We supply mountain rescue teams, who search for people by day and night and then bring them medicine, a radio or a rope.
We want to sell them a coaxial eight-motor first-person-view drone as a kit. We are a small 3D-printing workshop.

1. Volume: 150 craft a year.
2. Payload: 2 kg, carried 3 km on one battery. With it, the craft must stand a 2 g pull-up.
3. Loads to be landed are tubes up to 45 mm across and 500 mm long, held close under the craft with at least 60 mm left to the ground. Loads to be dropped hang on a loop of 3 mm cord and are let go by radio.
4. Battery: the teams' own six-cell packs, 22.2 V, 4 Ah, 126 x 44 x 45 mm, 560 g, with an XT90 plug on leads about 155 mm long. They change packs by hand, without tools.
5. Size: standing with propellers fitted, it goes into a box 450 mm wide, 410 mm long and 330 mm high.
6. Mass: at most 2.25 kg with battery and without load.
7. The pilot sees a daylight and a thermal picture. If the radio link is lost, the craft returns or lands by itself.
8. It survives a loaded, level landing at 1 m/s.
9. After a crash, a damaged motor, part of the landing gear or part of the airframe is changed alone, with hex keys and no soldering.
10. Use: outdoors, dry, 0 to 35 °C.
11. Cost: the pieces that we make or have made to drawing come to no more than 150 dollars a craft.
12. Our limits: the printers' beds are 250 x 210 mm, and one person assembles.

# The design

**What the load asks of the rotors**

I start from the mass. With 2 kg of craft and 2 kg of load the rotors hold up 39 N, and 78 N in the pull-up. Four coaxial pairs have to fit a box 450 wide and 410 long, with a body between them.

Propeller size comes first. Eight-inch propellers (203 mm) allow a motor spacing of 247 mm across, which puts their tips 22 mm from the centre line. A body 42 mm wide would clear them by 1 mm. Six-inch ones fit easily, but have 73% of the disc area of seven-inch ones, so hover takes about 17% more power. I take seven-inch, three-blade propellers on a pattern of 230 x 192. Their tips pass the body by 5 mm and each other by 14 mm, and the swept outline is 408 x 370.

Ideal hover power at 39 N over four such discs is about 500 W. At a little over 40% overall efficiency that is 1,220 W, or 55 A. Three kilometres at 60 km/h last three minutes and take 2.75 Ah of the 4. Flying home empty takes about 19 A, another 1 Ah, so the reserve is thin. The pull-up needs 2^1.5 times the hover current, 156 A. The XT90 pair bears 90 A for good and 180 A for 5 s, and the flight controller holds the sum to that.

Each motor is a bought 2812 outrunner, rated 0.15 N m and 0.3 peak. A propeller takes 0.28 N m at full speed. I estimate 36 N for a pair at full thrust, still to be tested, which would make 144 N in all if the supply did not limit it. Hover then asks 39/144 of 0.28, or 0.08 N m, and the pull-up 0.15. The propeller sits straight on the 5 mm shaft, and two ball bearings 5 x 11 x 5 carry it.

The front pairs counter-rotate. Each rear pair turns one way, left against right, so four rotors turn each way and the torques cancel. Yaw comes from the front pairs alone.

**A frame wider than the bed**

The airframe is about 275 mm wide and 260 long, so no printer here takes it in one piece, even slantwise. A routed carbon plate would, but the plate alone could use up half of the 150 dollars. Carbon-filled PETG costs a few dollars a frame, so I print.

Four separate arms are the obvious split. Each then brings 36 N x 94 mm = 3.4 N m to a joint at the body's side, and bolts 17 mm apart would pull with 200 N each on PETG. I split across the body instead. A nose frame and a tail frame each have one cross member from pad to pad, and a centre frame holds the floor and the crossed braces. In the body the member is a beam 10 wide and 15 high: 36 N x 115 mm = 4.1 N m over 375 mm³ is 11 MPa, and about 16 at the tail mount's screw hole, which leaves some 250 mm³. At the thin edge of the pads it reaches about 13 MPa, with no help counted from the braces. I would allow PLA 45 along the layers, the strong way; what carbon-filled PETG bears at 65 °C is still to be tested. All three frames print flat.

Each end frame has a tapered tongue that lies in the centre frame's floor, and three screws from below hold the frame. Each outer brace ends round one bolt of its pad, where the motor plates splice it from both sides. A crashed nose comes off alone.

Two motors share a pad, and one must come off without the other. So each gets its own plate of phenolic laminate, with three bolts outside the bell. The motor base runs at 70 to 80 °C, where PETG creeps. The laminate keeps screw pressure off it and slows the heat; how warm the pads get must be measured on a loaded flight. The brass inserts are as long as the pad is thick.

**Battery above, load below, boards between**

The load needs the belly, so the battery goes on top. All five boards in one stack would raise it by three more levels of 7.6 mm, 23 mm in all. I lay three stacks in a row on a tray and the deck stays at 47 mm. The speed controllers and the video transmitter run hot, so the tray is sintered PA12.

The deck carries only the battery and snaps between the cheeks and tail fins. Its arms are 1.6 thick and 23 long; a 0.9 mm catch strains them by 0.4%. Two straps round battery and body hold the pack, so the snaps never do.

**Legs, saddle and letting go**

A loaded landing at 1 m/s brings 2 J. If all four feet touch together and legs and feet give 7 mm, the peak is about 570 N; I use 145 N a foot. The legs stand 30° off vertical, so a foot bends its leg with 145 x 0.51 x 160 mm = 12 N m. A carbon tube 7 x 5 then sees about 470 MPa, to be set against its maker's bending strength before release. Printed legs of that size would break. The tubes push into sockets 30 mm deep in the belly cradle, each behind a set screw, and moulded TPU balls go on their ends. All four legs are 193 long, so the craft stands level and lands on all its feet at once.

The saddle has a radius of 27, and a 45 mm tube in it hangs about 96 mm above the ground. A mould for the cradle at some 5,000 dollars would add 33 dollars to each in the first year, so it is printed. The feet are different: a small mould spreads over 600 a year.

For the drop, a hook with the load 10 mm off its shaft would need 40 N x 10 mm = 0.4 N m just to stay shut, all that a 22 g servo has. I make the finger concentric with its axle, so the load cannot turn it. The cord wraps half round it and presses with 63 N: 63 x 0.4 x 8 mm, plus 0.02 at the axle, is 0.22 N m at 40 N and 0.11 at 2 kg. The servo gives 0.13 rated and 0.4 peak.

**Wires and radio**

Every motor has a three-pole MR30 plug and every signal lead a socket on the flight controller, so the customer solders nothing. The speed controllers, distribution board and craft plug come soldered from us. The phase wires run along the inner face of each cross member, under one releasable tie a side. The satellite receiver and control antenna sit on an unfilled PETG mount at the tail, since carbon-filled plastic screens them. The compass sits under the camera pod, about 50 mm from the nearest supply lead.

**Putting it together**

Cradle with servo and hook goes under the centre frame; then come the end frames, the tray with its boards, tail mount, camera pod, motors, deck, legs, straps and battery, and last the propellers. To reach the boards, the user takes off the battery and pinches the deck's tabs.

**Check against the brief**

- 150 a year: not shown. That is three craft a week, and the hours at the printers and of the one person who assembles have still to be added up. The feet alone need a mould.
- Printers' beds: met, on 250 x 210 the centre frame takes about 245 x 160 and each end frame, turned 32°, about 240 x 167.
- 2 kg over 3 km: to be tested; 2.75 Ah by calculation. The return leaves about 0.25 Ah. With a fifth held back, out and home reaches 3.2/3.75 x 3 = 2.6 km, so the manual holds round trips to that; a limit in the flight controller would also stop the 3 km one way.
- 2 g pull-up: to be tested; 156 A against 180 A, for 5 s only.
- Tubes, ground clearance: met, about 96 mm where 60 is asked.
- Drop by radio: to be tested; 0.22 N m against 0.4 peak at the worst.
- Battery change without tools: met, two straps and a plug. Safe plugging in: missed until the craft's leads are longer, since a strap is still closed beside live propellers.
- Box: met, 408 wide, 370 long and about 300 high, or about 305 with larger feet, in 450 x 410 x 330.
- Mass: to be tested; I estimate about 2.0 kg, with a sparse core in the thick prints. Motors take 612 g and the battery 560.
- Pictures: to be tested; both cameras reach the one transmitter through the flight controller, which must switch between them. Return on lost link: to be tested.
- Landing at 1 m/s: missed. The socket mouths are the weakest place; I estimate 24 MPa across the layers where I would allow PLA 25. With rear legs of 175 the front two would take it all, and that is 1.4 x 24 = 34, so all four are 193 long. But PETG may bear less than 25: larger, softer feet must raise the give from 7 to 10 mm, which brings 24 down to 0.7 x 24 = 17. At the 100 N a foot that this leaves, the legs give about 3 mm and the feet must give the other 7, where a leg's end has only 5 mm of TPU under it. The feet's size, shape and hardness have still to be worked out, and tried in a drop. The craft then stands about 5 mm higher.
- Repair: partly missed. Either end, a motor or a leg comes off alone and without soldering. The wires' ties open by thumb, where plain ones would take a cutter. But propeller nuts take an 8 mm spanner, and a broken centre frame means taking the whole craft apart. A question to the buyer: may the kit add an 8 mm spanner, and a broken centre frame come to us?
- 0 to 35 °C: to be tested. In full sun a dark print reaches about 35 + 30 = 65 °C. PLA softens near 60, so the prints are carbon-filled PETG, which softens near 80 and leaves 80 - 65 = 15 °C. Its strength along and across the layers must still be tested at 65 °C.
- 150 dollars: not costed. All that we make or order to drawing, the flight controller too, must be priced first. Printed frames and cradle, and a mould only for the feet, serve it.

Some spots are tight. The lower propeller tips pass the legs by a little under 4 mm, and the drop must also show that they stay clear when the pads bend. The mated battery plug lies 15 mm inside the rear propellers on leads with no slack, so the strap and the tie must be tight. Too much hangs on that: the craft's leads must be lengthened, by trial fit, just far enough for the rear strap to close over their half of the plug before the pack's half is pushed in. So nobody closes a strap beside live propellers, and the plug still parts without opening one. The pack has no fuse, and that plug is the only switch.

The model that follows still lacks the softer feet and the longer craft leads. Both hold up its release.

design.py (build123d, millimetres) builds the pieces and their assembly, and ends with product, the parts list, where each made piece names the folder of its shop programs. Its other words: bodies: what moves as one, the first standing still; joins: how the copies of a body hold; joints: a tree, each at 0 in the pose drawn; cables: drawn only; order: each copy with the way it comes from, and how far; show: about six seconds of the product at work; in_place: wound, tied or threaded where it sits; carries: the load of its use; yearly: how many are made in a year; spec: the ratings, loads, sizes and flows of such a product; drives: what moves each axis; tools: tool points with their payload; balances: it walks, flies, swims or balances. Part 1 of 3:

FILE: design.py
"""A coaxial eight-motor FPV drone.

Sizes are in the craft's own frame: nose to -y, its left to +x, z = 0 on the flat underside of the airframe.
STANCE stands that frame on its four feet."""
from functools import cache
from math import acos, atan2, cos, degrees, radians, sin, tan

from build123d import *


FIT = 0.2  # play a side between printed pieces
SIDES = (1, -1)
ON_BED = (Align.CENTER, Align.CENTER, Align.MIN)

# Rotor pattern
MOTOR_X, MOTOR_Y = 115, 96

# Airframe
MEMBER_W, MEMBER_H, MEMBER_EDGE = 6, 15, 1
SWEEP = 10  # the cross members lean out toward nose and tail
MEMBER_ROOT = 87.2  # inner face of a cross member, on the centre line
OUTER_BRACE_X, OUTER_BRACE_ANGLE = 53.5, 49  # centre line of the brace that runs to a pad
INNER_BRACE_X, INNER_BRACE_ANGLE = 61, 124.5  # and of the one that runs to the body
PAD_T, PAD_BORE = 8, 27
PAD_KEY = 11.5  # a flat in the bore clocks the motor plates
PAD_TIP, PAD_HEEL = (138, 110), (134.5, 88.5)
PAD_FLAT_R, PAD_RAMP_R = 25, 33
PAD_THROAT = ((106, 65.5), 92.5)  # where the window meets the outer brace, and its x on the cross member
BODY_X, FLOOR_T, FLOOR_Y = 21, 6, 98
SILL_X, SILL_Y = 19, 48
CHEEK_X, CHEEK_H, CHEEK_Y, CHEEK_BLEND = 15, 44, 82, 8
CHEEK_SWEEP = ((-98, 47), (-113, 45), (-127, 41), (-139, 33), (-145, 21), (-141, 9), (-132, 0))  # y, z: from the ear down round the nose to the chin
CHEEK_FALL, CHIN_ANGLE = 6, 42  # its slopes at the two ends
FRONT_GUSSET = ((BODY_X, 27), (33, 18.5), (52, MEMBER_H))
REAR_GUSSET = ((BODY_X, 34), (26, 21), (42, MEMBER_H))
STRUT_FROM, STRUT_TO, STRUT_W, STRUT_H = (18, -135), (51, -99.5), 5, 5
STRUT_ROOT, STRUT_BLEND = (11, 18), 16  # how far along and how high it sweeps up the cheek, and the radius
EAR_X, EAR_Y, EAR_TOP, EAR_RAKE = 17.5, 84, 50.5, 4
POST_X, POST_Y, POST_L, POST_TENON = (19, 23), -7, 18, 8
LUG_X, LUG_R, LUG_T = 26.4, 4.5, 8
STANDOFF_D, STANDOFF_PRESS, STANDOFF_AT = 6, 5.95, (89, 38)  # y, z: it ties the tail fins and carries the tail mount
FLANGE_D, FLANGE_SEAT = 6.9, (7.4, 1.8)  # ISO 7380-2 M3; its counterbore's diameter and depth
TRAY_BOLT, TRAY_PEG, TRAY_PEG_D, TRAY_PEG_HOLE = (12, 49.5), (7, 24), 4, 4.7  # four bolts clamp cradle, floor and tray; the pegs let the tray in one way round
TIE_S, TIE_NOTCH = 59, (9, 1.5)  # along the cross member; notch length and depth
M2_CLEAR, M3_CLEAR, M3_COARSE = 2.4, 3.4, 3.6  # ISO 273; coarse where bolts far apart pass through several prints
DOWEL_D, DOWEL_PRESS, DOWEL_SLIP = 3, 2.98, 3.2  # ISO 2338
CRADLE_DOWEL, CRADLE_DOWEL_L = (16, 59), 10
SERVO_WAY = (10, -17)

# Nose and tail frames are bolted to the centre frame, so that each fits the printer's bed and is replaced alone after a crash
BEAM_Y = 88  # from here to the floor's end a beam carries the cross member unbroken through the body
SEAM_Y, ROOT_TIP, ROOT_W = 66, 43, (11, 14)  # the seam in the floor, and the tapered tongue that reaches in from it
ROOT_BOLTS = ((0, TRAY_BOLT[1]), (8.5, 74.5), (-8.5, 74.5))
BRACE_EYE, WINDOW_LEAN = 4.5, 20  # a brace ends in an eye round one bolt of its pad; the window's edge there leans so far from y
BED_TURN = 32  # nose and tail frames lie slantwise on the 250 x 210 bed

# Snap arms of the deck
ARM_ROOT, ARM_TIP, ARM_W, ARM_GAP, ARM_SLIT = 72, 95, 1.6, 1.8, 0.6
BARB, BARB_L, BARB_LEAD, BARB_NOTCH, POD_BARB = 1.1, 5, 2.2, 1.7, 0.8
DECK_ARM_H, DECK_ARM_RAMP = 5.4, 8
TAB_L, TAB_H = 7, 9.5  # a tab on each tip stands above the ears: pinch a pair and that end lifts
LEAD_NOTCH_W, LEAD_NOTCH_R = 21, 8  # the finger that is left on each side of the supply leads' notch stops a pinched rear arm

# Motor 2812 and its plate
BELL_D, BELL_LOW, SEAT_Z, SEAT_D, SHAFT_D, SHAFT_TOP = 34.6, 5.8, 24.5, 13, 5, 38.5
BASE_T, BASE_ARM, MOTOR_PCD, TUBE_D = 3.5, 7.4, 19, 14  # four M3 on a 19 circle
STATOR_D, STACK, STACK_Z, TEETH, TOOTH_W = 28, 12, 6.4, 12, 2.2
MAGNETS, AIR_GAP, FLUX_BORE, FLUX_TOP = 14, 0.25, 32.4, 19.5
BEARING_D, BEARING_W, BEARING_RACE, BEARING_ZS = 11, 5, 6.9, (2.4, 14.6)  # 685
SHIM_T, COLLAR_T = 0.4, 0.8
TAIL_R, TAIL_Z, PHASE_PITCH = 12, 2.3, 2.3
PLATE_T, SPIGOT_T, PLATE_R, BOLT_R, BOLT_EAR, RELIEF_D = 2.5, 2, 15.5, 20.5, 3.6, 8
SPIGOT_R, SPIGOT_KEY, SPIGOT_EDGE = PAD_BORE / 2 - FIT, PAD_KEY - FIT, 0.4
EAR_FLANK = degrees(acos((PLATE_R - BOLT_EAR) / BOLT_R))  # where the straight flanks leave an ear
BOLT_ANGLES = (60, 180, 300)  # from the way the leads leave
LEAD_TURN = 30  # the leads point inboard, and this far toward the middle of the craft

# Propeller 7 x 4 x 3: radius, chord, blade angle, thickness, height of the chord's middle
HUB_D, HUB_T = 13, 7
BLADE = ((4, 7, 34, 2.8, 0), (10, 10.5, 35, 2.4, 0), (18, 18, 32, 1.9, 0), (27, 22, 28, 1.7, 0.2), (45, 18.5, 21, 1.4, 0.2),
         (65, 13.5, 15.5, 1.1, -0.3), (85, 9, 12, 0.8, -1), (88.8, 6, 11.5, 0.6, -1.1))
NUT_H = 6

# Camera pod: x across, y up its face, z out of its face, z = 0 on its back
POD_W, POD_H, POD_D, POD_TILT, POD_FACE = 29.4, 49.6, 24, 18, (-143.7, 40.3)
THERMAL_V, THERMAL_BODY, THERMAL_LONG, THERMAL_LENS, THERMAL_COLLAR = 12, 21, 18, 19, (25.5, 4)
DAY_V, DAY_BODY, DAY_LONG, DAY_LENS, DAY_COLLAR = -11.5, 19, 14, 14, (22, 2.5)  # micro FPV camera, 19 x 19
LENS_OUT = 5.5
SPINE_W, SPINE_T, SPINE_REACH, SPINE_ARM = 9, 5, 11, 1.2
FOAM_W, FOAM_T, FOAM_ROOM, FOAM_VS = 8, 2, 1.4, (THERMAL_V + 2, DAY_V - 3)  # squeezed 30%
POD_SCREWS, POD_SCREW_SEAT = ((-8.2, -3.8), (-17.7, -11.4)), (4.2, 2.2)  # M2 side screws, sunk in the cheeks
POD_STANDOFF_D, POD_STANDOFF_PRESS = 3.5, 3.47
THERMAL_SOCKET, THERMAL_SOCKET_V, THERMAL_PLUG_L = (17, 4, 2), -7, 3  # 16 poles
SPINE_ARCH = 10  # room behind the socket for its plug and the turn of its wires
COMPASS_SIZE, COMPASS_AT = (9, 2.4, 12), (-9.6, 12)  # under the pod, far from the supply

# Tray and boards
TRAY_T, TRAY_Y, STACK_PITCH, BOSS_TOP, BOSS_D = 2.4, 79, 30.5, 16, 7  # 30.5 x 30.5 board pattern
RAIL_W, RAIL_H, BOLT_BOSS = 2.4, 7.6, (8, 8)
GROMMET_D, GROMMET_LIP, BOARD_HOLE, BOARD_T = 6, 3, 4, 1.6
GROMMET_H = 2 * GROMMET_LIP + BOARD_T
BOARD_Z = BOSS_TOP + GROMMET_LIP
ESC_Y, ESC_W, ESC_L, ESC_TAB = 59, 41, 44, (9.5, 25)
ESC_PADS, ESC_PAD_X = [-10 + 4.4 * k for k in range(6)], 19.3
FC_W, FC_L, FC_R = 37, 56, 3
VTX_W, VTX_Z = 36, BOARD_Z + GROMMET_H
POWER_W, POWER_IN, POWER_FRONT, POWER_REAR = 36, (4, 3), (9, -14), (9.5, 11)  # distribution board, and its pairs of pads
FEED_D = 4.2  # 12 AWG
SOCKETS = {  # upright JST SH on the flight controller: x, y, turn, poles
    "front speed controller": (10.8, -24.6, 180, 8), "video transmitter": (0.7, -24.6, 180, 4), "thermal camera": (-6.8, -24.6, 180, 3),
    "day camera": (-13.8, -24.6, 180, 3), "rear speed controller": (10.8, 24.6, 0, 8), "control receiver": (0, 24.6, 0, 4),
    "GPS receiver": (-10, 24.6, 0, 6), "servo": (-15, 7, 90, 3)}
SH_MOUTH, SH_FLOOR, SH_BLADE, SH_L = 0.45, 0.8, 2.1, 5  # the mouth's offset from the pads, and heights

# Tail mount
TAIL_W, TAIL_EYE, TAIL_WALL, TAIL_BACK, TAIL_END, TAIL_HORN = 20, 4.8, 3.5, 108, 124, 6
TAIL_FOOT, TAIL_LEAD, TAIL_SCREW = 85, 1, (0, 92)  # its foot slides under the floor, on a lead-in
GPS_Y, GPS_Z, GPS_W = 105, 34, 20
RECEIVER_SIZE, RECEIVER_Z, DIPOLE_L, DIPOLE_FEED = (12, 4, 20), 8, 66, (4, 2.4, 9)
TONGUE_L, TONGUE_T, TONGUE_RISE, TONGUE_TIE, LEADS_X = 11, 4, 50, 7, 4  # the supply leads are tied down on it
TIE_W, TIE_T, TIE_SLOT = 2.5, 1, 3

# Deck and battery
DECK_T, PAD_RUBBER = 3, 2
DECK_TOP = CHEEK_H + DECK_T
BATTERY_W, BATTERY_L, BATTERY_H, BATTERY_Y = 44, 126, 45, 0
BATTERY_Z = DECK_TOP + PAD_RUBBER
BATTERY_TOP, BATTERY_FRONT = BATTERY_Z + BATTERY_H, BATTERY_Y - BATTERY_L / 2
BATTERY_LEAD = 5.2
BATTERY_PAD, PAD_WINDOW, PAD_WINDOWS, PAD_WINDOW_PITCH = (36, 118, 4), (14, 26, 5), 3, 36  # width, length, corner
STRAP_W, STRAP_T, STRAP_Y = 20, 1.6, 34
ANTENNA_FOOT, ANTENNA_RISE, ANTENNA_YAW = (-25.8, -4, 41.5), 36, 3
ANTENNA_LUG = (-30, -3.6, 49)  # its outer x, front y and top, on the right post
STALK_D, STALK_L, CAP_D, CAP_L = 3.3, 96, 16, 17

# Belly cradle, legs and load
CRADLE_X, CRADLE_H, CRADLE_SIDE, CRADLE_CORNER, CRADLE_END = 30.5, 48, 55, (19, 77), 82
SADDLE_R, SADDLE_TOP = 27, -34  # a load that fills it passes between the legs
LOAD_STRAP_Y, LOAD_STRAP_Z = 45, -9
STRAP_BED, KEEPER_Z = 26, (-40, -34)  # the load straps run down in grooves, and behind a bar just under the propellers
WINDOW_Y = (26, 43.5)
INSERT_D, INSERT_L = 4, 6
LEG_D, LEG_BORE, LEG_SOCKET, LEG_TOP = 7, 5, 7.2, (9, 60.5, -3.5)
SOCKET_DEPTH, SOCKET_WALL, LEG_PLAY = 30, 3, (LEG_SOCKET - LEG_D) / 2
LEG_SPLAY, LEG_RAKE, FRONT_LEG, REAR_LEG = 23, 22, 193, 193
LEG_SCREW_AT, LEG_SCREW_TURN, LEG_SCREW_WAY = 20, -56, 4.6  # depth in the socket; its heading, into the load strap's groove; the bore that leads to it
LEG_SCREW_L, LEG_SCREW_TIP, LEG_SCREW_OUT, LEG_INSERT = 8, 2, 0.75, 2  # M3 with a nylon tip; its insert begins so far from the leg
FOOT_D, FOOT_BORE, FOOT_PAST, FOOT_RIBS, FOOT_RIB = 15, 6.8, 2.5, 8, (1.4, 0.5)

# Load release; mini servo, 22 g. Lengths along its shaft count from the underside of its ears.
SERVO_L, SERVO_W, SERVO_AXIS, SERVO_EARS, SERVO_EAR_T = 29, 13, 7, 40, 2.5
SERVO_UP, SERVO_DOWN, SERVO_BOSS, SERVO_BOSS_H, SPLINE_D, SPLINE_H = 7, 20, 12, 3, 5.8, 3.5
SERVO_Y, SERVO_Z, SERVO_FOAM_XS = -23, -20.5, (-16, 1)
HORN_Z, HORN_HUB, HORN_H, HORN_W, HORN_T, HORN_SCREW = SERVO_UP + SERVO_BOSS_H + 0.5, 8.5, 4, 5, 2, 2
HOOK_Z, HOOK_T, HOOK_R, HOOK_W, HOOK_HUB, HOOK_NOSE, HOOK_EDGE, HOOK_PLAY = 24, 6, 13, 5, 8, 0.9, 1.2, 0.3
HOOK_TIP, HOOK_RAMP, HOOK_THROAT, HOOK_ARM, HOOK_SWING = 20, 72, 112, 220, 100  # degrees; the load hangs at 90
PIN_D, PIN_PRESS, PIN_L, PIN_R = 2.5, 2.48, 18, 10  # ISO 2338; it runs from the horn through boss and hook, and ends flush with the hook's flat face
AXLE_L, AXLE_SEAT, CAP_T = 20, 3.3, 3
AXLE_Z = HOOK_Z + (HOOK_T - AXLE_L) / 2
LOOP_SLOT, LOOP_FUNNEL = (3, 4), 3.5  # half its width, and its length each side of the hook: for a loop of 3 mm cord

# Plugs: MR30 on the motors, XT90 on the battery
MR30_W, MR30_T, MR30_PITCH, MR30_HALF, MR30_CAP = 13, 5.4, 3.5, 5.5, 4.5
UPPER_PLUG, LOWER_PLUG = (46, MR30_T / 2, 14.5), (42, MR30_W / 2, 4.7)  # along the cross member, off its inner face, up
XT90_W, XT90_T, XT90_PITCH, XT90_GRIP, XT90_NOSE = 21, 10.4, 11, 10, 11
PHASE_D = 2.2
SLEEVE_D = 6


def slab(x, y, z, mode=Mode.ADD):
    """A box between two x, two y and two z."""
    with Locations((sum(x) / 2, sum(y) / 2, sum(z) / 2)):
        Box(abs(x[1] - x[0]), abs(y[1] - y[0]), abs(z[1] - z[0]), mode=mode)


def rod(d, z, at=((0, 0),), mode=Mode.ADD):
    """Upright cylinders between two z."""
    with Locations(*[(x, y, sum(z) / 2) for x, y in at]):
        Cylinder(d / 2, abs(z[1] - z[0]), mode=mode)


def outline(*corners):
    """A polygon; a third number rounds that corner."""
    with BuildSketch() as sketch:
        Polygon(*[c[:2] for c in corners], align=None)
        for x, y, *radius in corners:
            if radius:
                fillet(sketch.vertices().sort_by_distance((x, y, 0))[0], radius[0])
    return sketch.sketch


def both_ways(size):
    return -size, size


def polar(r, angle):
    return r * cos(radians(angle)), r * sin(radians(angle))


def member_y(x, outer=False):
    """y of the rear cross member's inner or outer face."""
    return MEMBER_ROOT + x * tan(radians(SWEEP)) + outer * MEMBER_W / cos(radians(SWEEP))


def brace_x(x0, angle, y, side):
    """x of a brace's outboard (1) or inboard (-1) face."""
    return x0 + y / tan(radians(angle)) + side * MEMBER_W / 2 / sin(radians(angle))


def on_member(s, n, z, sx=1, sy=1):
    """A point s along a cross member and n off its inner face."""
    (x, y), (nx, ny) = polar(s, SWEEP), polar(n, SWEEP - 90)
    return Vector(sx * (x + nx), sy * (MEMBER_ROOT + y + ny), z)


def aimed(origin, way, across):
    """z along way, x as near to across as it can be."""
    way = Vector(way).normalized()
    return Plane(origin, Vector(across) - way * way.dot(Vector(across)), way).location


def leg_way(sx, sy):
    return Vector(sx * tan(radians(LEG_SPLAY)), sy * tan(radians(LEG_RAKE)), -1).normalized()


def leg_place(sx, sy, along=0):
    """z runs down the leg from the floor of its socket."""
    top = Vector(sx * LEG_TOP[0], sy * LEG_TOP[1], LEG_TOP[2])
    return Plane(top + leg_way(sx, sy) * along, x_dir=leg_way(sx, sy).cross(Vector(0, 1, 0)), z_dir=leg_way(sx, sy)).location


def leg_screw_place(sx, sy):
    """z = 0 on the leg's skin, z square to the leg and out along its set screw."""
    (x, y), leg = polar(1, LEG_SCREW_TURN), leg_way(sx, sy)
    out = Vector(sx * x, sy * y, -(sx * x * leg.X + sy * y * leg.Y) / leg.Z).normalized()
    return aimed(leg_place(sx, sy, LEG_SCREW_AT).position + out * LEG_D / 2, out, leg)


def clamped_leg(sx, sy, along=0):
    """The set screw takes up the play, and presses the leg against the far wall of its socket."""
    return Pos(Plane(leg_screw_place(sx, sy)).z_dir * -LEG_PLAY) * leg_place(sx, sy, along)


def motor_place(sx, sy, level):
    """z = 0 on the motor's mounting face, z along its shaft, x along its leads; level 1 is the upper motor."""
    lead = Vector(-sx * cos(radians(LEAD_TURN)), -sy * sin(radians(LEAD_TURN)), 0)
    return Plane((sx * MOTOR_X, sy * MOTOR_Y, PAD_T / 2 + level * (PAD_T / 2 + PLATE_T)), lead, (0, 0, level)).location


def bolt_spots(sx, sy):
    return [tuple((motor_place(sx, sy, 1) * Pos(*polar(BOLT_R, a))).position)[:2] for a in BOLT_ANGLES]


POD = Pos(0, *POD_FACE) * Rot(90 - POD_TILT, 0, 0) * Pos(0, 0, -POD_D)
SERVO = Pos(0, SERVO_Y, SERVO_Z) * Rot(-90, 0, 0)
ANTENNA = Pos(*ANTENNA_FOOT) * Rot(0, 0, ANTENNA_YAW) * Rot(ANTENNA_RISE - 90, 0, 0)
MOTOR_HOLES = [polar(MOTOR_PCD / 2, a) for a in (45, 135, 225, 315)]
STACK_HOLES = [(sx * STACK_PITCH / 2, sy * STACK_PITCH / 2) for sx in SIDES for sy in SIDES]
CORNERS = [(sx, sy) for sy in (-1, 1) for sx in SIDES]
TRAY_BOLTS = [(sx * TRAY_BOLT[0], sy * TRAY_BOLT[1]) for sx, sy in CORNERS]
STACK_SPOTS = [(x, y + dy) for dy in (-ESC_Y, 0, ESC_Y) for x, y in STACK_HOLES]
ROOT_SPOTS = [(x, sy * y) for sy in (-1, 1) for x, y in ROOT_BOLTS]
CRADLE_DOWELS = [(sx * CRADLE_DOWEL[0], CRADLE_DOWEL[1]) for sx in SIDES]
TONGUE = Pos(0, *STANDOFF_AT) * Rot(TONGUE_RISE, 0, 0) * Pos(0, 0, TAIL_EYE)  # z = 0 on its face, y along the leads

# With legs of one length this angle comes to 0: the craft stands level.
FRONT_FOOT, REAR_FOOT = clamped_leg(1, -1, FRONT_LEG - FOOT_PAST).position, clamped_leg(1, 1, REAR_LEG - FOOT_PAST).position
NOSE_UP = Rot(-degrees(atan2(REAR_FOOT.Z - FRONT_FOOT.Z, REAR_FOOT.Y - FRONT_FOOT.Y)), 0, 0)
STANCE = Pos(0, 0, FOOT_D / 2 - (NOSE_UP * Pos(FRONT_FOOT)).position.Z) * NOSE_UP


# ---- Airframe: carbon-filled PETG ----

def wing_plan():
    """One side seen from above: two cross members, two pads and the crossed brace between them."""
    outer = lambda y, side: brace_x(OUTER_BRACE_X, OUTER_BRACE_ANGLE, y, side)
    inner = lambda y, side: brace_x(INNER_BRACE_X, INNER_BRACE_ANGLE, y, side)
    brace_y = lambda x, side: (x - inner(0, side)) * tan(radians(INNER_BRACE_ANGLE))
    crotch = (inner(0, 1) - outer(0, -1)) / (1 / tan(radians(OUTER_BRACE_ANGLE)) - 1 / tan(radians(INNER_BRACE_ANGLE)))
    (_, throat_y), throat_x = PAD_THROAT
    sill = POST_X[1]
    rear = [(*PAD_HEEL, 25), (*PAD_TIP, 4), (MOTOR_X, member_y(MOTOR_X, True), 6), (CHEEK_X, member_y(CHEEK_X, True)),
            (CHEEK_X, CHEEK_Y), (SILL_X, CHEEK_Y)]
    front = [(x, -y, *r) for x, y, *r in rear[::-1]]
    waist = [(SILL_X, SILL_Y), (BODY_X, SILL_Y), (BODY_X, brace_y(BODY_X, -1)), (inner(0, -1), 0, 20),
             (BODY_X, -brace_y(BODY_X, -1)), (BODY_X, -SILL_Y), (SILL_X, -SILL_Y)]
    window = [(outer(crotch, -1), crotch, 10), (outer(throat_y, -1), throat_y, 4), (throat_x, member_y(throat_x), 4),
              (sill, member_y(sill), 4), (sill, brace_y(sill, 1), 8)]
    with BuildSketch() as plan:
        add(outline((outer(0, 1), 0, 20), *rear, *waist, *front))
        for sy in SIDES:
            add(outline(*[(x, sy * y, r) for x, y, r in window]), mode=Mode.SUBTRACT)
    return plan.sketch


def gusset(sy, curve):
    """The cross member sweeps up into the cheek or the tail fin."""
    end = curve[-1][0]
    with BuildPart() as rise:
        root = [(CHEEK_X, sy * member_y(CHEEK_X)), (end, sy * member_y(end)), (end, sy * member_y(end, True))]
        if sy < 0:
            root += [(BODY_X, -member_y(BODY_X, True), CHEEK_BLEND), (BODY_X, -FLOOR_Y - 2 * CHEEK_BLEND), (CHEEK_X, -FLOOR_Y - 2 * CHEEK_BLEND)]
        else:
            root += [(CHEEK_X, member_y(CHEEK_X, True))]
        extrude(outline(*root), CHEEK_H, dir=(0, 0, 1))
        with BuildSketch(Plane.XZ):
            with BuildLine():
                ThreePointArc(*curve)
                Polyline(curve[-1], (end, 0), (CHEEK_X, 0), (CHEEK_X, curve[0][1]), curve[0])
            make_face()
        extrude(amount=2 * FLOOR_Y, both=True, mode=Mode.INTERSECT)
    return rise.part


def spigot_plan(r, flat):
    """A circle with a flat on the side where the motor's leads leave."""
    with BuildSketch() as plan:
        Circle(r)
        with Locations((flat + r, 0)):
            Rectangle(2 * r, 2 * r, mode=Mode.SUBTRACT)
    return plan.sketch


@cache
def airframe_side():
    """The left side of the flat airframe, which the three frames share: floor, members and the two motor pads."""
    with BuildPart() as side:
        extrude(wing_plan(), MEMBER_H, dir=(0, 0, 1))
        fillet(side.faces().sort_by(Axis.Z)[-1].edges().filter_by(lambda e: e.bounding_box().max.X > BODY_X + 1), MEMBER_EDGE)
        slab((0, BODY_X), both_ways(FLOOR_Y), (0, FLOOR_T))
        for sy in SIDES:
            with Locations((MOTOR_X, sy * MOTOR_Y, PAD_T)):
                Cone(PAD_FLAT_R, PAD_RAMP_R + 1, MEMBER_H - PAD_T + 0.75, align=ON_BED, mode=Mode.SUBTRACT)
            extrude(motor_place(1, sy, 1) * spigot_plan(PAD_BORE / 2, PAD_KEY), PLATE_T + PAD_T, dir=(0, 0, -1), mode=Mode.SUBTRACT)
            rod(INSERT_D, (0, PAD_T), bolt_spots(1, sy), Mode.SUBTRACT)
    return side.part


def centre_plan(play=0):
    """What belongs to the centre frame. Each outer brace ends in a blunt point that lies in a notch of its pad; the two motor plates splice it from above and below."""
    eye, reach = Vector(MOTOR_X, MOTOR_Y - BOLT_R), 4 * BRACE_EYE
    inboard, outboard = 90 + WINDOW_LEAN, OUTER_BRACE_ANGLE
    flank = lambda angle, way: eye + Vector(polar(BRACE_EYE, angle)) + Vector(polar(reach, angle + way * 90))
    point = eye + Vector(polar(BRACE_EYE / cos(radians(inboard - outboard) / 2), (inboard + outboard) / 2))
    (x0, y0, _), (x1, y1, _) = flank(inboard, 1), flank(outboard, -1)
    rear = [(x1, y1), (point.X, point.Y, BRACE_EYE), (x0, y0), (CRADLE_X, SEAM_Y), (ROOT_W[1] / 2, SEAM_Y, 2), (ROOT_W[0] / 2, ROOT_TIP, 3)]
    left = [(x, -y, *r) for x, y, *r in rear[::-1]] + rear
    with BuildSketch() as plan:
        add(outline(*left, *[(-x, -y, *r) for x, y, *r in left]))
        if play:
            offset(amount=play, kind=Kind.INTERSECTION)
    return plan.sketch


def make_centre_frame():
    """The body's floor with both crossed braces, the deck's two posts and, on the right one, a lug for the video antenna."""
    (x, y, top), post = ANTENNA_LUG, -POST_X[1]
    low = ANTENNA_FOOT[2] - STALK_D
    with BuildPart() as frame:
        add(airframe_side())
        extrude(centre_plan(), MEMBER_H, both=True, mode=Mode.INTERSECT)
        # middle post with its tenon, and the lug of the cradle's screw
        slab(POST_X, (POST_Y - POST_L / 2, POST_Y + POST_L / 2), (0, CHEEK_H))
        slab(POST_X, (POST_Y - POST_TENON / 2, POST_Y + POST_TENON / 2), (CHEEK_H, DECK_TOP))
        extrude(outline((BODY_X, POST_Y - POST_L + 3), (LUG_X + LUG_R, POST_Y - LUG_R, LUG_R), (LUG_X + LUG_R, POST_Y + LUG_R, LUG_R),
                        (BODY_X, POST_Y + POST_L - 3)), LUG_T, dir=(0, 0, 1))
        rod(M3_CLEAR, (0, LUG_T), [(LUG_X, POST_Y)], Mode.SUBTRACT)
        rod(TRAY_PEG_D, (FLOOR_T, FLOOR_T + TRAY_T - 2 * FIT), [TRAY_PEG])
        with Locations((*TRAY_PEG, FLOOR_T + TRAY_T - 2 * FIT)):
            Cone(TRAY_PEG_D / 2, TRAY_PEG_D / 2 - 2 * FIT, 2 * FIT, align=ON_BED)
        mirror(about=Plane.YZ)
        rod(DOWEL_SLIP, (0, CRADLE_DOWEL_L / 2 + FIT), CRADLE_DOWELS, Mode.SUBTRACT)
        rod(M3_COARSE, (0, FLOOR_T), TRAY_BOLTS, Mode.SUBTRACT)
        rod(9, (0, FLOOR_T), [SERVO_WAY], Mode.SUBTRACT)
        lug = outline((post + 0.6, low + x - post), (post + 0.6, top, 2), (x, top, 3), (x, low), (post, low + x - post))
        extrude(Pos(0, y, 0) * (Plane.XZ * lug), POST_Y + POST_L / 2 - y, dir=(0, 1, 0))
        with Locations(ANTENNA):
            Cylinder(STALK_D / 2 + 0.1, 25, mode=Mode.SUBTRACT)
    return frame.part


def end_frame(sy, upright):
    """A cross member in one length from pad to pad, with a cheek or fin on each side. Its root slides in between cradle and tray, and takes three bolts."""
    with BuildPart() as frame:
        add(airframe_side())
        split(bisect_by=Plane.XZ, keep=Keep.TOP if sy < 0 else Keep.BOTTOM)
        extrude(centre_plan(FIT), 2 * MEMBER_H, both=True, mode=Mode.SUBTRACT)
        slab((0, CHEEK_X), (sy * BEAM_Y, sy * FLOOR_Y), (0, MEMBER_H))
        add(upright)
        with Locations(Pos(on_member(TIE_S, -MEMBER_W / 2, MEMBER_H, 1, sy)) * Rot(0, 0, sy * SWEEP)):
            Box(TIE_NOTCH[0], 2 * MEMBER_W, 2 * TIE_NOTCH[1], mode=Mode.SUBTRACT)
        # the deck lies on a ledge inside the ear, with its barb in a notch
        slab((0, EAR_X), (0, sy * (ARM_TIP + FIT)), (CHEEK_H, EAR_TOP), Mode.SUBTRACT)
        slab((0, EAR_X + BARB_NOTCH), (sy * (ARM_TIP - BARB_L - FIT), sy * (ARM_TIP + FIT)), (CHEEK_H, DECK_TOP + FIT), Mode.SUBTRACT)
        mirror(about=Plane.YZ)
        rod(INSERT_D, (0, FLOOR_T), [(x, sy * y) for x, y in ROOT_BOLTS], Mode.SUBTRACT)
    return frame.part


def cheek_profile():
    """Seen from the side: from the ear one long curve falls to the nose and turns under to the chin."""
    (ear_y, _), chin = CHEEK_SWEEP[0], CHEEK_SWEEP[-1]
    crest = (ear_y + EAR_RAKE, EAR_TOP)
    with BuildSketch(Plane.YZ) as profile:
        with BuildLine():
            Polyline(chin, (-CHEEK_Y, 0), (-CHEEK_Y, CHEEK_H), (-EAR_Y, CHEEK_H), (-EAR_Y, EAR_TOP), crest, CHEEK_SWEEP[0])
            Spline(*CHEEK_SWEEP, tangents=(polar(1, 180 + CHEEK_FALL), polar(1, -CHIN_ANGLE)))
        make_face()
        for corner, radius in (((-EAR_Y, EAR_TOP), 3), (crest, 4), (CHEEK_SWEEP[0], 6)):
            fillet(profile.vertices().sort_by_distance(corner)[0], radius)
    return profile.sketch


def make_nose_frame():
    strut, (run, rise) = Vector(*STRUT_TO) - Vector(*STRUT_FROM), STRUT_ROOT
    with BuildPart() as cheek:
        # the strut grows out of the cheek's front edge
        with BuildSketch(Plane((*STRUT_FROM, 0), strut, strut.cross(Vector(0, 0, 1)))):
            add(outline((0, 0), (strut.length, 0), (strut.length, MEMBER_H - MEMBER_EDGE), (strut.length - 4, MEMBER_H - MEMBER_EDGE),
                        (strut.length - 8, STRUT_H, 10), (run, STRUT_H, STRUT_BLEND), (0, rise)))
        extrude(amount=STRUT_W / 2, both=True)
        extrude(cheek_profile(), MOTOR_X, dir=(1, 0, 0), mode=Mode.INTERSECT)
        extrude(Pos(CHEEK_X, 0, 0) * cheek_profile(), BODY_X - CHEEK_X, dir=(1, 0, 0))
        add(gusset(-1, FRONT_GUSSET))
        with Locations(*[POD * Pos(BODY_X, v, w) * Rot(0, 90, 0) for v, w in POD_SCREWS]):
            Cylinder(M2_CLEAR / 2, 2 * (BODY_X - CHEEK_X), mode=Mode.SUBTRACT)
            Cylinder(POD_SCREW_SEAT[0] / 2, 2 * POD_SCREW_SEAT[1], mode=Mode.SUBTRACT)
    with BuildPart() as frame:
        add(end_frame(-1, cheek.part), rotation=(0, 0, BED_TURN))
    return frame.part


def make_tail_frame():
    with BuildPart() as fin:
        profile = outline((CHEEK_Y, 0), (FLOOR_Y, 0), (FLOOR_Y, EAR_TOP, 3), (EAR_Y, EAR_TOP, 3), (EAR_Y, CHEEK_H), (CHEEK_Y, CHEEK_H))
        extrude(Plane.YZ.offset(CHEEK_X) * profile, BODY_X - CHEEK_X, dir=(1, 0, 0))
        slab((CHEEK_X, EAR_X), (CHEEK_Y, FLOOR_Y), (CHEEK_H, EAR_TOP), Mode.SUBTRACT)
        add(gusset(1, REAR_GUSSET))
        with Locations(Pos(BODY_X, *STANDOFF_AT) * Rot(0, 90, 0)):
            Cylinder(M3_CLEAR / 2, 2 * (BODY_X - CHEEK_X), mode=Mode.SUBTRACT)
            Cylinder(FLANGE_SEAT[0] / 2, 2 * FLANGE_SEAT[1], mode=Mode.SUBTRACT)
    with BuildPart() as frame:
        add(end_frame(1, fin.part), rotation=(0, 0, BED_TURN))
        rod(INSERT_D, (0, INSERT_L + 2), [polar(TAIL_SCREW[1], 90 + BED_TURN)], Mode.SUBTRACT)
    return frame.part


def plate_corners():
    """Anticlockwise round the plate: for each ear, where its two flanks leave the disc and meet the ear."""
    ear = lambda angle, side: tuple(a + b for a, b in zip(polar(BOLT_R, angle), polar(BOLT_EAR, angle + side * EAR_FLANK)))
    return [(polar(PLATE_R, angle - EAR_FLANK), ear(angle, -1), ear(angle, 1), polar(PLATE_R, angle + EAR_FLANK)) for angle in BOLT_ANGLES]


def make_motor_plate():
    """Laminate, which neither creeps under the screws nor leads the motor's heat into the pad. The motor stands on z = 0; the spigot centres and clocks the plate."""
    ears, under = plate_corners(), -PLATE_T - SPIGOT_T
    with BuildPart() as plate:
        with BuildSketch():
            with BuildLine():
                for (a, b, c, d), following in zip(ears, ears[1:] + ears[:1]):
                    Line(a, b)
                    RadiusArc(b, c, -BOLT_EAR)
                    Line(c, d)
                    RadiusArc(d, following[0], -PLATE_R)
            make_face()
        extrude(amount=PLATE_T, dir=(0, 0, -1))
        extrude(spigot_plan(SPIGOT_R, SPIGOT_KEY), -under, dir=(0, 0, -1))
        chamfer(plate.edges().group_by(Axis.Z)[0], SPIGOT_EDGE)
        rod(RELIEF_D, (0, under), mode=Mode.SUBTRACT)
        rod(M3_CLEAR, (0, under), MOTOR_HOLES + [polar(BOLT_R, a) for a in BOLT_ANGLES], Mode.SUBTRACT)
    return plate.part


def barb(x, sx, sy, t):
    """The hook at the tip of a snap arm whose outer face is at x: a lead-in below, a flat catch on top."""
    profile = outline((sx * (x - 0.5), 0), (sx * x, 0), (sx * (x + BARB), BARB_LEAD), (sx * (x + BARB), t), (sx * (x - 0.5), t))
    extrude(Pos(0, sy * ARM_TIP, 0) * (Plane.XZ * profile), BARB_L, dir=(0, -sy, 0))


def make_tray():
    """Carries the three board stacks, which are wired and screwed to it on the bench; nylon, which bears the heat of the speed controllers and the transmitter"""
    wide, boss_top, (bolt_d, bolt_top) = SILL_X - FIT, BOSS_TOP - FLOOR_T, BOLT_BOSS
    with BuildPart() as tray:
        with BuildSketch():
            RectangleRounded(2 * wide, 2 * TRAY_Y, 2)
            with Locations((0, -ESC_Y), (0, ESC_Y), (0, 5)):
                RectangleRounded(13, 24, 5, mode=Mode.SUBTRACT)
            with Locations((SERVO_WAY[0] - 3, SERVO_WAY[1])):
                RectangleRounded(8, 12, 3, mode=Mode.SUBTRACT)
            with Locations(*[(sx * TRAY_PEG[0], TRAY_PEG[1]) for sx in SIDES]):
                Circle(TRAY_PEG_HOLE / 2, mode=Mode.SUBTRACT)
        extrude(amount=TRAY_T)
        for sx in SIDES:
            slab((sx * wide, sx * (wide - RAIL_W)), both_ways(ESC_Y + STACK_PITCH / 2), (0, RAIL_H))
        rod(BOSS_D, (0, boss_top), STACK_SPOTS)
        rod(bolt_d, (0, bolt_top), TRAY_BOLTS)
        rod(INSERT_D, (boss_top - INSERT_L - 1.6, boss_top), STACK_SPOTS, Mode.SUBTRACT)
        # these inserts go in from above, so that the bolts draw them onto a shoulder
        rod(INSERT_D, (bolt_top - INSERT_L, bolt_top), TRAY_BOLTS, Mode.SUBTRACT)
        rod(M3_CLEAR, (0, bolt_top), TRAY_BOLTS, Mode.SUBTRACT)
    return tray.part


def make_tail_mount():
    """Hangs on the standoff and is screwed under the floor, round the capacitor: a shelf for the satellite receiver, a horn for the control antenna and a tongue for the supply leads"""
    high_y, high_z = STANDOFF_AT
    across, wall = both_ways(TAIL_W / 2), TAIL_BACK - TAIL_WALL
    with BuildPart() as mount:
        slab(across, (high_y, GPS_Y + GPS_W / 2), (GPS_Z - TAIL_WALL, GPS_Z))
        slab(across, (high_y - STANDOFF_D / 2, high_y + TAIL_EYE), (GPS_Z - TAIL_WALL, high_z))
        slab(across, (wall, TAIL_BACK), (0, GPS_Z))
        slab(across, (TAIL_FOOT, TAIL_BACK), (-TAIL_HORN / 2, 0))
        chamfer(mount.edges().group_by(Axis.Y)[0].sort_by(Axis.Z)[-1], TAIL_LEAD)
        rod(M3_CLEAR, (-TAIL_HORN / 2, 0), [TAIL_SCREW], Mode.SUBTRACT)
        slab(across, (wall, TAIL_END), both_ways(TAIL_HORN / 2))
        tongue = outline((0, 0), (-TONGUE_L, 0, 1.5), (-TONGUE_L, -TONGUE_T, 1.5), (0, -TONGUE_T))
        extrude(TONGUE * (Plane.YZ * tongue), TAIL_W / 2, both=True)
        with Locations(TONGUE):
            slab(across, (-TONGUE_TIE - TIE_SLOT / 2, TIE_SLOT / 2 - TONGUE_TIE), (-TONGUE_T, TIE_T - TONGUE_T), Mode.SUBTRACT)
        with Locations(Pos(0, *STANDOFF_AT) * Rot(0, 90, 0)):
            Cylinder(TAIL_EYE, TAIL_W)
            Cylinder(STANDOFF_PRESS / 2, TAIL_W, mode=Mode.SUBTRACT)
        slab(across, (TAIL_END - TIE_SLOT - TIE_T - 3 * FIT, TAIL_END - TIE_SLOT), both_ways(TIE_SLOT / 2), Mode.SUBTRACT)
    return mount.part


def make_deck():
    """Carries only the battery, so that no lead holds it when it is lifted."""
    narrow = EAR_X - FIT
    with BuildPart() as deck:
        with BuildSketch():
            RectangleRounded(2 * BODY_X, 2 * (EAR_Y - FIT), 1)
            Rectangle(2 * narrow, 2 * ARM_TIP)
            for x, gap in ((narrow - ARM_W - ARM_GAP / 2, ARM_GAP), (narrow + ARM_SLIT / 2, ARM_SLIT)):
                with Locations(*[(sx * x, sy * ARM_TIP) for sx, sy in CORNERS]):
                    RectangleRounded(gap, 2 * (ARM_TIP - ARM_ROOT), gap / 3, mode=Mode.SUBTRACT)
            with Locations(*[(sx * BODY_X, POST_Y) for sx in SIDES]):
                Rectangle(2 * (BODY_X - POST_X[0] + FIT), POST_TENON + 2 * FIT, mode=Mode.SUBTRACT)
            with Locations((0, ARM_TIP)):  # open at the tail for the supply leads
                RectangleRounded(LEAD_NOTCH_W, 2 * (ARM_TIP - ARM_ROOT - ARM_GAP), LEAD_NOTCH_R, mode=Mode.SUBTRACT)
        extrude(amount=DECK_T)
        for sx, sy in CORNERS:
            barb(narrow, sx, sy, DECK_T)
            rib = outline((sy * (ARM_ROOT - DECK_ARM_RAMP), DECK_T), (sy * ARM_TIP, DECK_T), (sy * ARM_TIP, TAB_H, 2), (sy * (ARM_TIP - TAB_L), TAB_H, 2),
                          (sy * (ARM_TIP - TAB_L - 3), DECK_ARM_H), (sy * (ARM_ROOT - 2), DECK_ARM_H))
            extrude(Plane.YZ.offset(sx * narrow) * rib, ARM_W, dir=(-sx, 0, 0))
    return deck.part


def make_battery_pad():
    with BuildPart() as pad:
        with BuildSketch():
            RectangleRounded(*BATTERY_PAD)
            with GridLocations(1, PAD_WINDOW_PITCH, 1, PAD_WINDOWS):
                RectangleRounded(*PAD_WINDOW, mode=Mode.SUBTRACT)
        extrude(amount=PAD_RUBBER)
    return pad.part


def make_camera_pod():
    with BuildPart() as pod:
        with BuildSketch():
            RectangleRounded(POD_W, POD_H, 2)
        extrude(amount=POD_D)
        chamfer(pod.faces().sort_by(Axis.Z)[-1].edges(), 1)
        for v, body, long, lens, (collar, out) in ((THERMAL_V, THERMAL_BODY, THERMAL_LONG, THERMAL_LENS, THERMAL_COLLAR),
                                                   (DAY_V, DAY_BODY, DAY_LONG, DAY_LENS, DAY_COLLAR)):
            with Locations((0, v, POD_D - 1)):
                Cone(collar / 2, collar / 2 - 1.2, out + 1, align=ON_BED)
            slab(both_ways(body / 2 + FIT), (v - body / 2 - FIT, v + body / 2 + FIT), (0, long), Mode.SUBTRACT)
            # the camera seats on four corner ledges; beyond them the pocket narrows at a slope that prints without support
            with BuildPart(mode=Mode.SUBTRACT):
                with Locations((0, v, long)):
                    Cone(body * 0.62, lens / 2 + FIT, body * 0.62 - lens / 2, align=ON_BED)
                    Box(body + 2 * FIT, body + 2 * FIT, body, align=ON_BED, mode=Mode.INTERSECT)
            rod(lens + 2 * FIT, (0, POD_D + out), [(0, v)], Mode.SUBTRACT)
        for sy in SIDES:  # notches for the spine's hooks
            profile = outline((sy * POD_H, SPINE_REACH), (sy * (POD_H / 2 - POD_BARB), SPINE_REACH),
                              (sy * (POD_H / 2 - POD_BARB), SPINE_REACH + 2), (sy * POD_H / 2, SPINE_REACH + 4), (sy * POD_H, SPINE_REACH + 4))
            extrude(Plane.YZ * profile, SPINE_W / 2 + FIT, both=True, mode=Mode.SUBTRACT)
    return pod.part


def make_pod_spine():
    """Clips over the back of the pod, holds the cameras in, and takes the two standoffs of the side screws."""
    edge, tip = POD_H / 2, SPINE_REACH + 3.5
    hook = [(edge + SPINE_ARM, -SPINE_T, 2), (edge + SPINE_ARM, tip - 1.5), (edge + 0.4, tip), (edge - POD_BARB + 0.1, SPINE_REACH + 1),
            (edge - POD_BARB + 0.1, SPINE_REACH), (edge, SPINE_REACH), (edge, -FIT)]
    with BuildPart() as spine:
        with BuildSketch(Plane.YZ):
            add(outline(*hook, *[(-v, *rest) for v, *rest in hook[::-1]]))
            v1, socket, back = POD_SCREWS[1][0], THERMAL_V + THERMAL_SOCKET_V, -SPINE_ARCH - SPINE_T
            add(outline((socket + 14, -2), (socket + 6, back, 4), (v1 - 4.5, back - 1, 3), (v1 - 4.5, -2)))
            with Locations(*POD_SCREWS):
                Circle(POD_STANDOFF_PRESS / 2, mode=Mode.SUBTRACT)
            with Locations((socket, 0)):  # it arches over the thermal camera's plug
                RectangleRounded(THERMAL_SOCKET[1] + 1, 2 * SPINE_ARCH, 2, mode=Mode.SUBTRACT)
            with Locations(*[(v, 0) for v in FOAM_VS]):
                Rectangle(FOAM_W + 2 * FIT, 2 * FOAM_ROOM, mode=Mode.SUBTRACT)
        extrude(amount=SPINE_W / 2, both=True)
    return spine.part


def along_servo(start, end):
    """The y between which two lengths along the servo's shaft lie."""
    return SERVO_Y + start, SERVO_Y + end


def make_cradle():
    """Belly piece: leg sockets, a saddle for the load, ways for four straps, and the release."""
    cx, cy = CRADLE_CORNER
    half, snug, webbing_room = STRAP_W / 2 + 1, STRAP_W / 2 + 2 * FIT, STRAP_T + 2 * FIT
    roof, notch = LOAD_STRAP_Z + webbing_room, LEG_SOCKET / 2 + 0.5
    with BuildPart() as cradle:
        with BuildSketch():
            with BuildLine():
                for sy in SIDES:
                    Polyline((CRADLE_X, 0), (CRADLE_X, sy * CRADLE_SIDE), (cx, sy * cy))
                    ThreePointArc((cx, sy * cy), (0, sy * CRADLE_END), (-cx, sy * cy))
                    Polyline((-cx, sy * cy), (-CRADLE_X, sy * CRADLE_SIDE), (-CRADLE_X, 0))
            make_face()
        extrude(amount=-CRADLE_H)
        # leg sockets: closed all round to their mouths, below which the legs lie free in notches
        for sx, sy in CORNERS:
            mouth = aimed(leg_place(sx, sy, SOCKET_DEPTH).position, leg_way(sx, sy), (sx * (cy - CRADLE_SIDE), sy * (CRADLE_X - cx), 0))
            with Locations(mouth):
                Cylinder(LEG_SOCKET / 2 + SOCKET_WALL, SOCKET_DEPTH - LEG_D, align=(Align.CENTER, Align.CENTER, Align.MAX))
                rod(2 * notch, (0, CRADLE_H), mode=Mode.SUBTRACT)
                slab((0, 2 * LEG_D), both_ways(notch), (0, CRADLE_H), Mode.SUBTRACT)
                Cylinder(LEG_SOCKET / 2, SOCKET_DEPTH, align=(Align.CENTER, Align.CENTER, Align.MAX), mode=Mode.SUBTRACT)
        chamfer(cradle.edges().filter_by(GeomType.CIRCLE).filter_by(lambda e: e.radius < LEG_D / 2 + FIT and e.center().Z < LEG_TOP[2] - SOCKET_DEPTH / 2), 0.3)
        with Locations((0, 0, SADDLE_TOP - SADDLE_R)):
            Cylinder(SADDLE_R, 3 * CRADLE_END, rotation=(90, 0, 0), mode=Mode.SUBTRACT)
        for sy in SIDES:  # slots for 20 mm webbing; the load straps' are snug, so that an open strap stays in
            across, strap = both_ways(CRADLE_X), (sy * (LOAD_STRAP_Y - snug), sy * (LOAD_STRAP_Y + snug))
            slab(across, (sy * STRAP_Y - half, sy * STRAP_Y + half), (-webbing_room, 0), Mode.SUBTRACT)
            slab(across, strap, (LOAD_STRAP_Z, roof), Mode.SUBTRACT)
            slab(both_ways(cx), [sy * y for y in WINDOW_Y], (-CRADLE_H, 0), Mode.SUBTRACT)  # to thread them
            slab(both_ways(cx), strap, (-CRADLE_H, roof), Mode.SUBTRACT)
            for sx in SIDES:
                slab((sx * STRAP_BED, sx * (STRAP_BED + webbing_room)), strap, KEEPER_Z, Mode.SUBTRACT)
                for z in ((-CRADLE_H, KEEPER_Z[0]), (KEEPER_Z[1], roof)):
                    slab((sx * STRAP_BED, sx * CRADLE_X), strap, z, Mode.SUBTRACT)
        rod(INSERT_D, (0, -INSERT_L - 1.6), [(sx * LUG_X, POST_Y) for sx in SIDES], Mode.SUBTRACT)
        rod(M3_COARSE, (0, roof), TRAY_BOLTS + ROOT_SPOTS, Mode.SUBTRACT)
        rod(FLANGE_SEAT[0], (roof + FLANGE_SEAT[1], -CRADLE_H), TRAY_BOLTS + ROOT_SPOTS, Mode.SUBTRACT)
        rod(DOWEL_SLIP, (0, -CRADLE_DOWEL_L / 2 - 2 * FIT), CRADLE_DOWELS, Mode.SUBTRACT)
        # a set screw behind the load strap holds each leg, so that a broken one is changed in the field
        with Locations(*[leg_screw_place(*corner) for corner in CORNERS]):
            rod(M3_CLEAR, (-LEG_D / 2, LEG_INSERT), mode=Mode.SUBTRACT)
            rod(INSERT_D, (LEG_INSERT, LEG_INSERT + INSERT_L), mode=Mode.SUBTRACT)
            rod(LEG_SCREW_WAY, (LEG_INSERT + INSERT_L, CRADLE_X), mode=Mode.SUBTRACT)
        # release: pocket for the servo with its ears and lead
        bay, middle, room = (SERVO_Z - SERVO_W / 2 - FOAM_ROOM, 0), SERVO_AXIS - SERVO_L / 2, HOOK_R + 2 * HOOK_PLAY
        slab((SERVO_AXIS - SERVO_L - FIT, SERVO_AXIS + FIT), (-WINDOW_Y[1], SERVO_Y + SERVO_UP + FIT), bay, Mode.SUBTRACT)
        slab((middle - SERVO_EARS / 2 - FIT, middle + SERVO_EARS / 2 + FIT), along_servo(-FIT, SERVO_EAR_T + FIT), bay, Mode.SUBTRACT)
        slab((SERVO_AXIS, room), (-WINDOW_Y[0], SERVO_Y + SERVO_UP + FIT), (SERVO_Z + SERVO_W / 2, 0), Mode.SUBTRACT)
        # room for horn and hook, and a seat for the axle on each side of the hook
        (slot, beside), hook = LOOP_SLOT, along_servo(HOOK_Z - HOOK_PLAY, HOOK_Z + HOOK_T + HOOK_PLAY)
        axle, hub = along_servo(AXLE_Z - FIT, AXLE_Z + AXLE_L + HOOK_PLAY), HOOK_HUB / 2 + HOOK_PLAY
        slab(both_ways(room), (SERVO_Y + SERVO_UP + FIT, axle[0]), bay, Mode.SUBTRACT)
        slab(both_ways(room), (axle[0], hook[0]), (SERVO_Z + DOWEL_D, 0), Mode.SUBTRACT)
        slab(both_ways(hub), (hook[1], axle[1]), (SERVO_Z + AXLE_SEAT / 2, 0), Mode.SUBTRACT)
        for r, y in ((room, hook), (hub, along_servo(HOOK_Z - beside, HOOK_Z)), (AXLE_SEAT / 2, axle)):
            slab(both_ways(r), y, (SERVO_Z, 0), Mode.SUBTRACT)
            with Locations((0, sum(y) / 2, SERVO_Z)):
                Cylinder(r, y[1] - y[0], rotation=(90, 0, 0), mode=Mode.SUBTRACT)
        # the load's loop comes in through a funnel in the saddle, in which the finger is in plain sight
        loop = along_servo(HOOK_Z - beside, HOOK_Z + HOOK_T + beside)
        slab(both_ways(slot), loop, (SADDLE_TOP, SERVO_Z + AXLE_SEAT / 2), Mode.SUBTRACT)
        with BuildSketch(Plane((0, sum(loop) / 2, SADDLE_TOP + LOOP_FUNNEL), (1, 0, 0), (0, 0, -1))):
            Rectangle(2 * slot, loop[1] - loop[0])
        extrude(amount=2 * LOOP_FUNNEL, taper=-40, mode=Mode.SUBTRACT)
    return cradle.part

def make_servo_cap():
    """Shut in under the airframe's floor, it holds the servo down on its foam and the axle in its seats"""
    room, far = HOOK_R + 2 * HOOK_PLAY - FIT, HOOK_Z + HOOK_T + HOOK_PLAY
    with BuildPart() as cap:
        slab((SERVO_AXIS - SERVO_L, SERVO_AXIS), along_servo(0, SERVO_UP), (SERVO_Z + SERVO_W / 2, 0))
        slab((-room, SERVO_AXIS), along_servo(0, HORN_Z), (-CAP_T, 0))
        slab(both_ways(room), along_servo(HORN_Z, far - FIT), (-CAP_T, 0))
        slab(both_ways(HOOK_HUB / 2), along_servo(HOOK_Z, AXLE_Z + AXLE_L), (-CAP_T, 0))
        slab(both_ways(HOOK_HUB / 2), along_servo(far + FIT, AXLE_Z + AXLE_L), (SERVO_Z + AXLE_SEAT / 2, 0))
        chamfer(cap.edges().group_by(Axis.Z)[0], 0.4)
    return cap.part


def make_release_hook():
    """Its own axle carries the load. The finger is concentric with it, so the load cannot open it and the servo works against friction only
    (0.11 N m at 2 kg and 0.22 at 40 N, with a coefficient of 0.4); the long tip scoops the loop up as it shuts"""
    inner, hub, boss, tip = HOOK_R - HOOK_W, HOOK_HUB / 2, HOOK_R - PIN_R, HOOK_R - 2 * HOOK_NOSE
    with BuildPart() as hook:
        with BuildSketch():
            with BuildLine():
                CenterArc((0, 0), HOOK_R, HOOK_TIP, HOOK_ARM - HOOK_TIP)
                CenterArc(polar(PIN_R, HOOK_ARM), boss, HOOK_ARM, 180)
                Line(polar(PIN_R - boss, HOOK_ARM), polar(hub, HOOK_ARM))
                CenterArc((0, 0), hub, HOOK_ARM, 360 + HOOK_THROAT - HOOK_ARM)
                CenterArc(polar((hub + inner) / 2, HOOK_THROAT), (inner - hub) / 2, HOOK_THROAT, 180)
                CenterArc((0, 0), inner, HOOK_RAMP, HOOK_THROAT - HOOK_RAMP)
                ThreePointArc(polar(inner, HOOK_RAMP), polar(0.6 * inner + 0.4 * tip, (HOOK_RAMP + HOOK_TIP) / 2), polar(tip, HOOK_TIP))
                CenterArc(polar(HOOK_R - HOOK_NOSE, HOOK_TIP), HOOK_NOSE, HOOK_TIP, -180)
            make_face()
        extrude(amount=HOOK_T, dir=(0, 0, 1))
        for z, side in ((0, 1), (HOOK_T, -1)):  # the cord runs over broken edges
            edge = outline((inner - 1, z), (inner + HOOK_EDGE, z), (inner - 1, z + side * (HOOK_EDGE + 1)))
            revolve(Rot(0, 0, HOOK_TIP) * (Plane.XZ * edge), Axis.Z, HOOK_THROAT - HOOK_TIP, mode=Mode.SUBTRACT)
        rod(HOOK_HUB, (HOOK_PLAY - LOOP_SLOT[1], 0))
        rod(2 * boss, (HORN_Z + HORN_H + FIT - HOOK_Z, 0), [polar(PIN_R, HOOK_ARM)])
        rod(DOWEL_PRESS, (-HOOK_Z, HOOK_T), mode=Mode.SUBTRACT)
        rod(PIN_PRESS, (-HOOK_Z, HOOK_T), [polar(PIN_R, HOOK_ARM)], Mode.SUBTRACT)
    return hook.part


def make_foot():
    """Soft, and pushed onto the leg. z runs down the leg; the ball's centre is the origin."""
    mouth = -FOOT_D / 3
    with BuildPart() as foot:
        Sphere(FOOT_D / 2)
        with BuildSketch():
            Circle(FOOT_D)
            for k in range(FOOT_RIBS // 2):
                Rectangle(3 * FOOT_D, FOOT_RIB[0], rotation=360 / FOOT_RIBS * k, mode=Mode.SUBTRACT)
        extrude(amount=FOOT_D, both=True, mode=Mode.SUBTRACT)
        Sphere(FOOT_D / 2 - FOOT_RIB[1], rotation=(0, 0, 15))
        slab(both_ways(FOOT_D), both_ways(FOOT_D), (-FOOT_D, mouth), Mode.SUBTRACT)
        rod(FOOT_BORE, (mouth, FOOT_PAST), mode=Mode.SUBTRACT)
        chamfer(foot.edges().filter_by(GeomType.CIRCLE).filter_by(lambda e: e.radius < LEG_D / 2).sort_by(Axis.Z)[0], 0.6)
    return foot.part


def make_flight_controller():
    with BuildPart() as board:
        with BuildSketch():
            RectangleRounded(FC_W, FC_L, FC_R)
            with Locations(*STACK_HOLES):
                Circle(BOARD_HOLE / 2, mode=Mode.SUBTRACT)
        extrude(amount=BOARD_T)
    return board.part


# ---- Bought: the outrunner, part by part ----

def ring(outer, inner, z):
    with BuildPart() as part:
        rod(outer, z)
        rod(inner, z, mode=Mode.SUBTRACT)
    return part.part


def make_motor_base():
    low, high = BEARING_ZS
    with BuildPart() as base:
        with BuildSketch():
            for angle in (45, 135):
                SlotCenterToCenter(MOTOR_PCD + 1, BASE_ARM, rotation=angle)
            Circle(TUBE_D / 2 + 1.5)
        extrude(amount=BASE_T)
        rod(TUBE_D, (0, high + BEARING_W))
        rod(3, (0, BASE_T), MOTOR_HOLES, Mode.SUBTRACT)
        rod(BEARING_D - 1.6, (0, high), mode=Mode.SUBTRACT)  # the land between the bearings
        rod(BEARING_D, (0, low + BEARING_W), mode=Mode.SUBTRACT)
        rod(BEARING_D, (high, high + BEARING_W), mode=Mode.SUBTRACT)
    return base.part


def make_stator_core():
    with BuildPart() as core:
        with BuildSketch(Plane.XY.offset(STACK_Z)):
            Circle(STATOR_D / 2)
            Circle(STATOR_D / 2 - 0.9, mode=Mode.SUBTRACT)
            with PolarLocations(STATOR_D / 2, TEETH, 180 / TEETH):
                Rectangle(3, 1.6, mode=Mode.SUBTRACT)
            with PolarLocations(STATOR_D * 0.38, TEETH):
                Rectangle(5.6, TOOTH_W)
            Circle(TUBE_D / 2 + 1.3)
            Circle(TUBE_D / 2, mode=Mode.SUBTRACT)
        extrude(amount=STACK)
    return core.part


def make_winding():
    middle, inner, outer = STACK_Z + STACK / 2, TUBE_D / 2 + 1.5, STATOR_D / 2 - 1.4
    with BuildPart() as coil:
        for r, wide in ((inner, 4.2), (outer, 6)):
            with BuildSketch(Plane((r, 0, middle), (0, 0, 1), (1, 0, 0))):
                SlotOverall(STACK + 4.2, wide)
        loft()
        slab((0, outer), both_ways(TOOTH_W / 2), (STACK_Z, STACK_Z + STACK), Mode.SUBTRACT)
    with BuildPart() as winding:
        with PolarLocations(0, TEETH):
            add(coil.part)
        add(ring(2 * inner + 1.6, TUBE_D + 0.6, (BASE_T + 0.5, BASE_T + 1.6)))  # links between the coils
        slab((inner + 0.5, TAIL_R), both_ways(1.5 * PHASE_PITCH), (TAIL_Z - 1.2, BASE_T + 1.2))  # the three phase ends
    return winding.part


def make_bearing_outer():
    return ring(BEARING_D, BEARING_RACE + 0.2, (0, BEARING_W))


def make_bearing_inner():
    return ring(BEARING_RACE, SHAFT_D, (0, BEARING_W))


def make_bell():
    r, hub = BELL_D / 2, BEARING_ZS[1] + BEARING_W + COLLAR_T
    with BuildPart() as bell:
        revolve(Plane.XZ * outline((SHAFT_D / 2, hub), (BEARING_RACE / 2, hub), (5.5, 21.8), (13, 21.2),
                                   (FLUX_BORE / 2 - 1, FLUX_TOP), (r, FLUX_TOP), (r, 21), (r - 1.2, 22.2), (SEAT_D / 2, SEAT_Z - 0.8),
                                   (SEAT_D / 2, SEAT_Z), (SHAFT_D / 2, SEAT_Z)), Axis.Z)
        with BuildSketch(Plane.XY.offset(FLUX_TOP)):  # windows between six spokes
            with PolarLocations(0, 6):
                add(outline((7.2, -2.6, 1), (13.6, -6.2, 1), (15.2, 0, 8), (13.6, 6.2, 1), (7.2, 2.6, 1)))
        extrude(amount=SEAT_Z - FLUX_TOP, mode=Mode.SUBTRACT)
    return bell.part


def make_flux_ring():
    return ring(BELL_D, FLUX_BORE, (BELL_LOW, FLUX_TOP))


def make_magnets():
    with BuildPart() as magnets:  # fourteen arcs on their film of glue
        add(ring(FLUX_BORE, STATOR_D + 2 * AIR_GAP, (STACK_Z, STACK_Z + STACK)))
        with Locations((0, 0, STACK_Z)), PolarLocations(FLUX_BORE / 2 - 1.8, MAGNETS):
            Box(3, 1.2, STACK, align=ON_BED, mode=Mode.SUBTRACT)
    return magnets.part


def make_motor_shaft():
    low, collar = BEARING_ZS[0] - SHIM_T, BEARING_ZS[1] + BEARING_W
    with BuildPart() as shaft:
        rod(SHAFT_D, (low, SHAFT_TOP))
        rod(BEARING_RACE, (collar, collar + COLLAR_T))  # the nut clamps propeller and bell onto it
        chamfer(shaft.edges().group_by(Axis.Z)[-1], 0.5)
        rod(3, (low, low + 6), mode=Mode.SUBTRACT)
    return shaft.part


def make_shaft_shim():
    return ring(BEARING_RACE, SHAFT_D, (BEARING_ZS[0] - SHIM_T, BEARING_ZS[0]))


def make_shaft_screw():
    low = BEARING_ZS[0] - SHIM_T
    with BuildPart() as screw:
        rod(BEARING_RACE, (low - 1.5, low))
        rod(3, (low, low + 4))
        with BuildSketch(Plane.XY.offset(low - 1.5)):
            RegularPolygon(1, 6, major_radius=False)
        extrude(amount=1.2, mode=Mode.SUBTRACT)
    return screw.part


# ---- Bought: propellers and fasteners ----

def aerofoil(r, chord, angle, thick, lift):
    """A blade section at radius r; its leading edge lies toward +y."""
    plane = Plane((r, 0, lift), (0, cos(radians(angle)), sin(radians(angle))), (1, 0, 0))
    side = lambda way: [plane.from_local_coords((chord * (0.5 - u), chord * 0.16 * (u * (1 - u) - 0.15) + way * thick * t / 2))
                        for u, t in ((0, 0), (0.06, 0.6), (0.3, 1), (0.65, 0.75), (1, 0.2))]
    upper, lower = side(1), side(-1)
    return Face(Wire([Edge.make_spline(upper), Edge.make_line(upper[-1], lower[-1]), Edge.make_spline(lower[::-1])]))
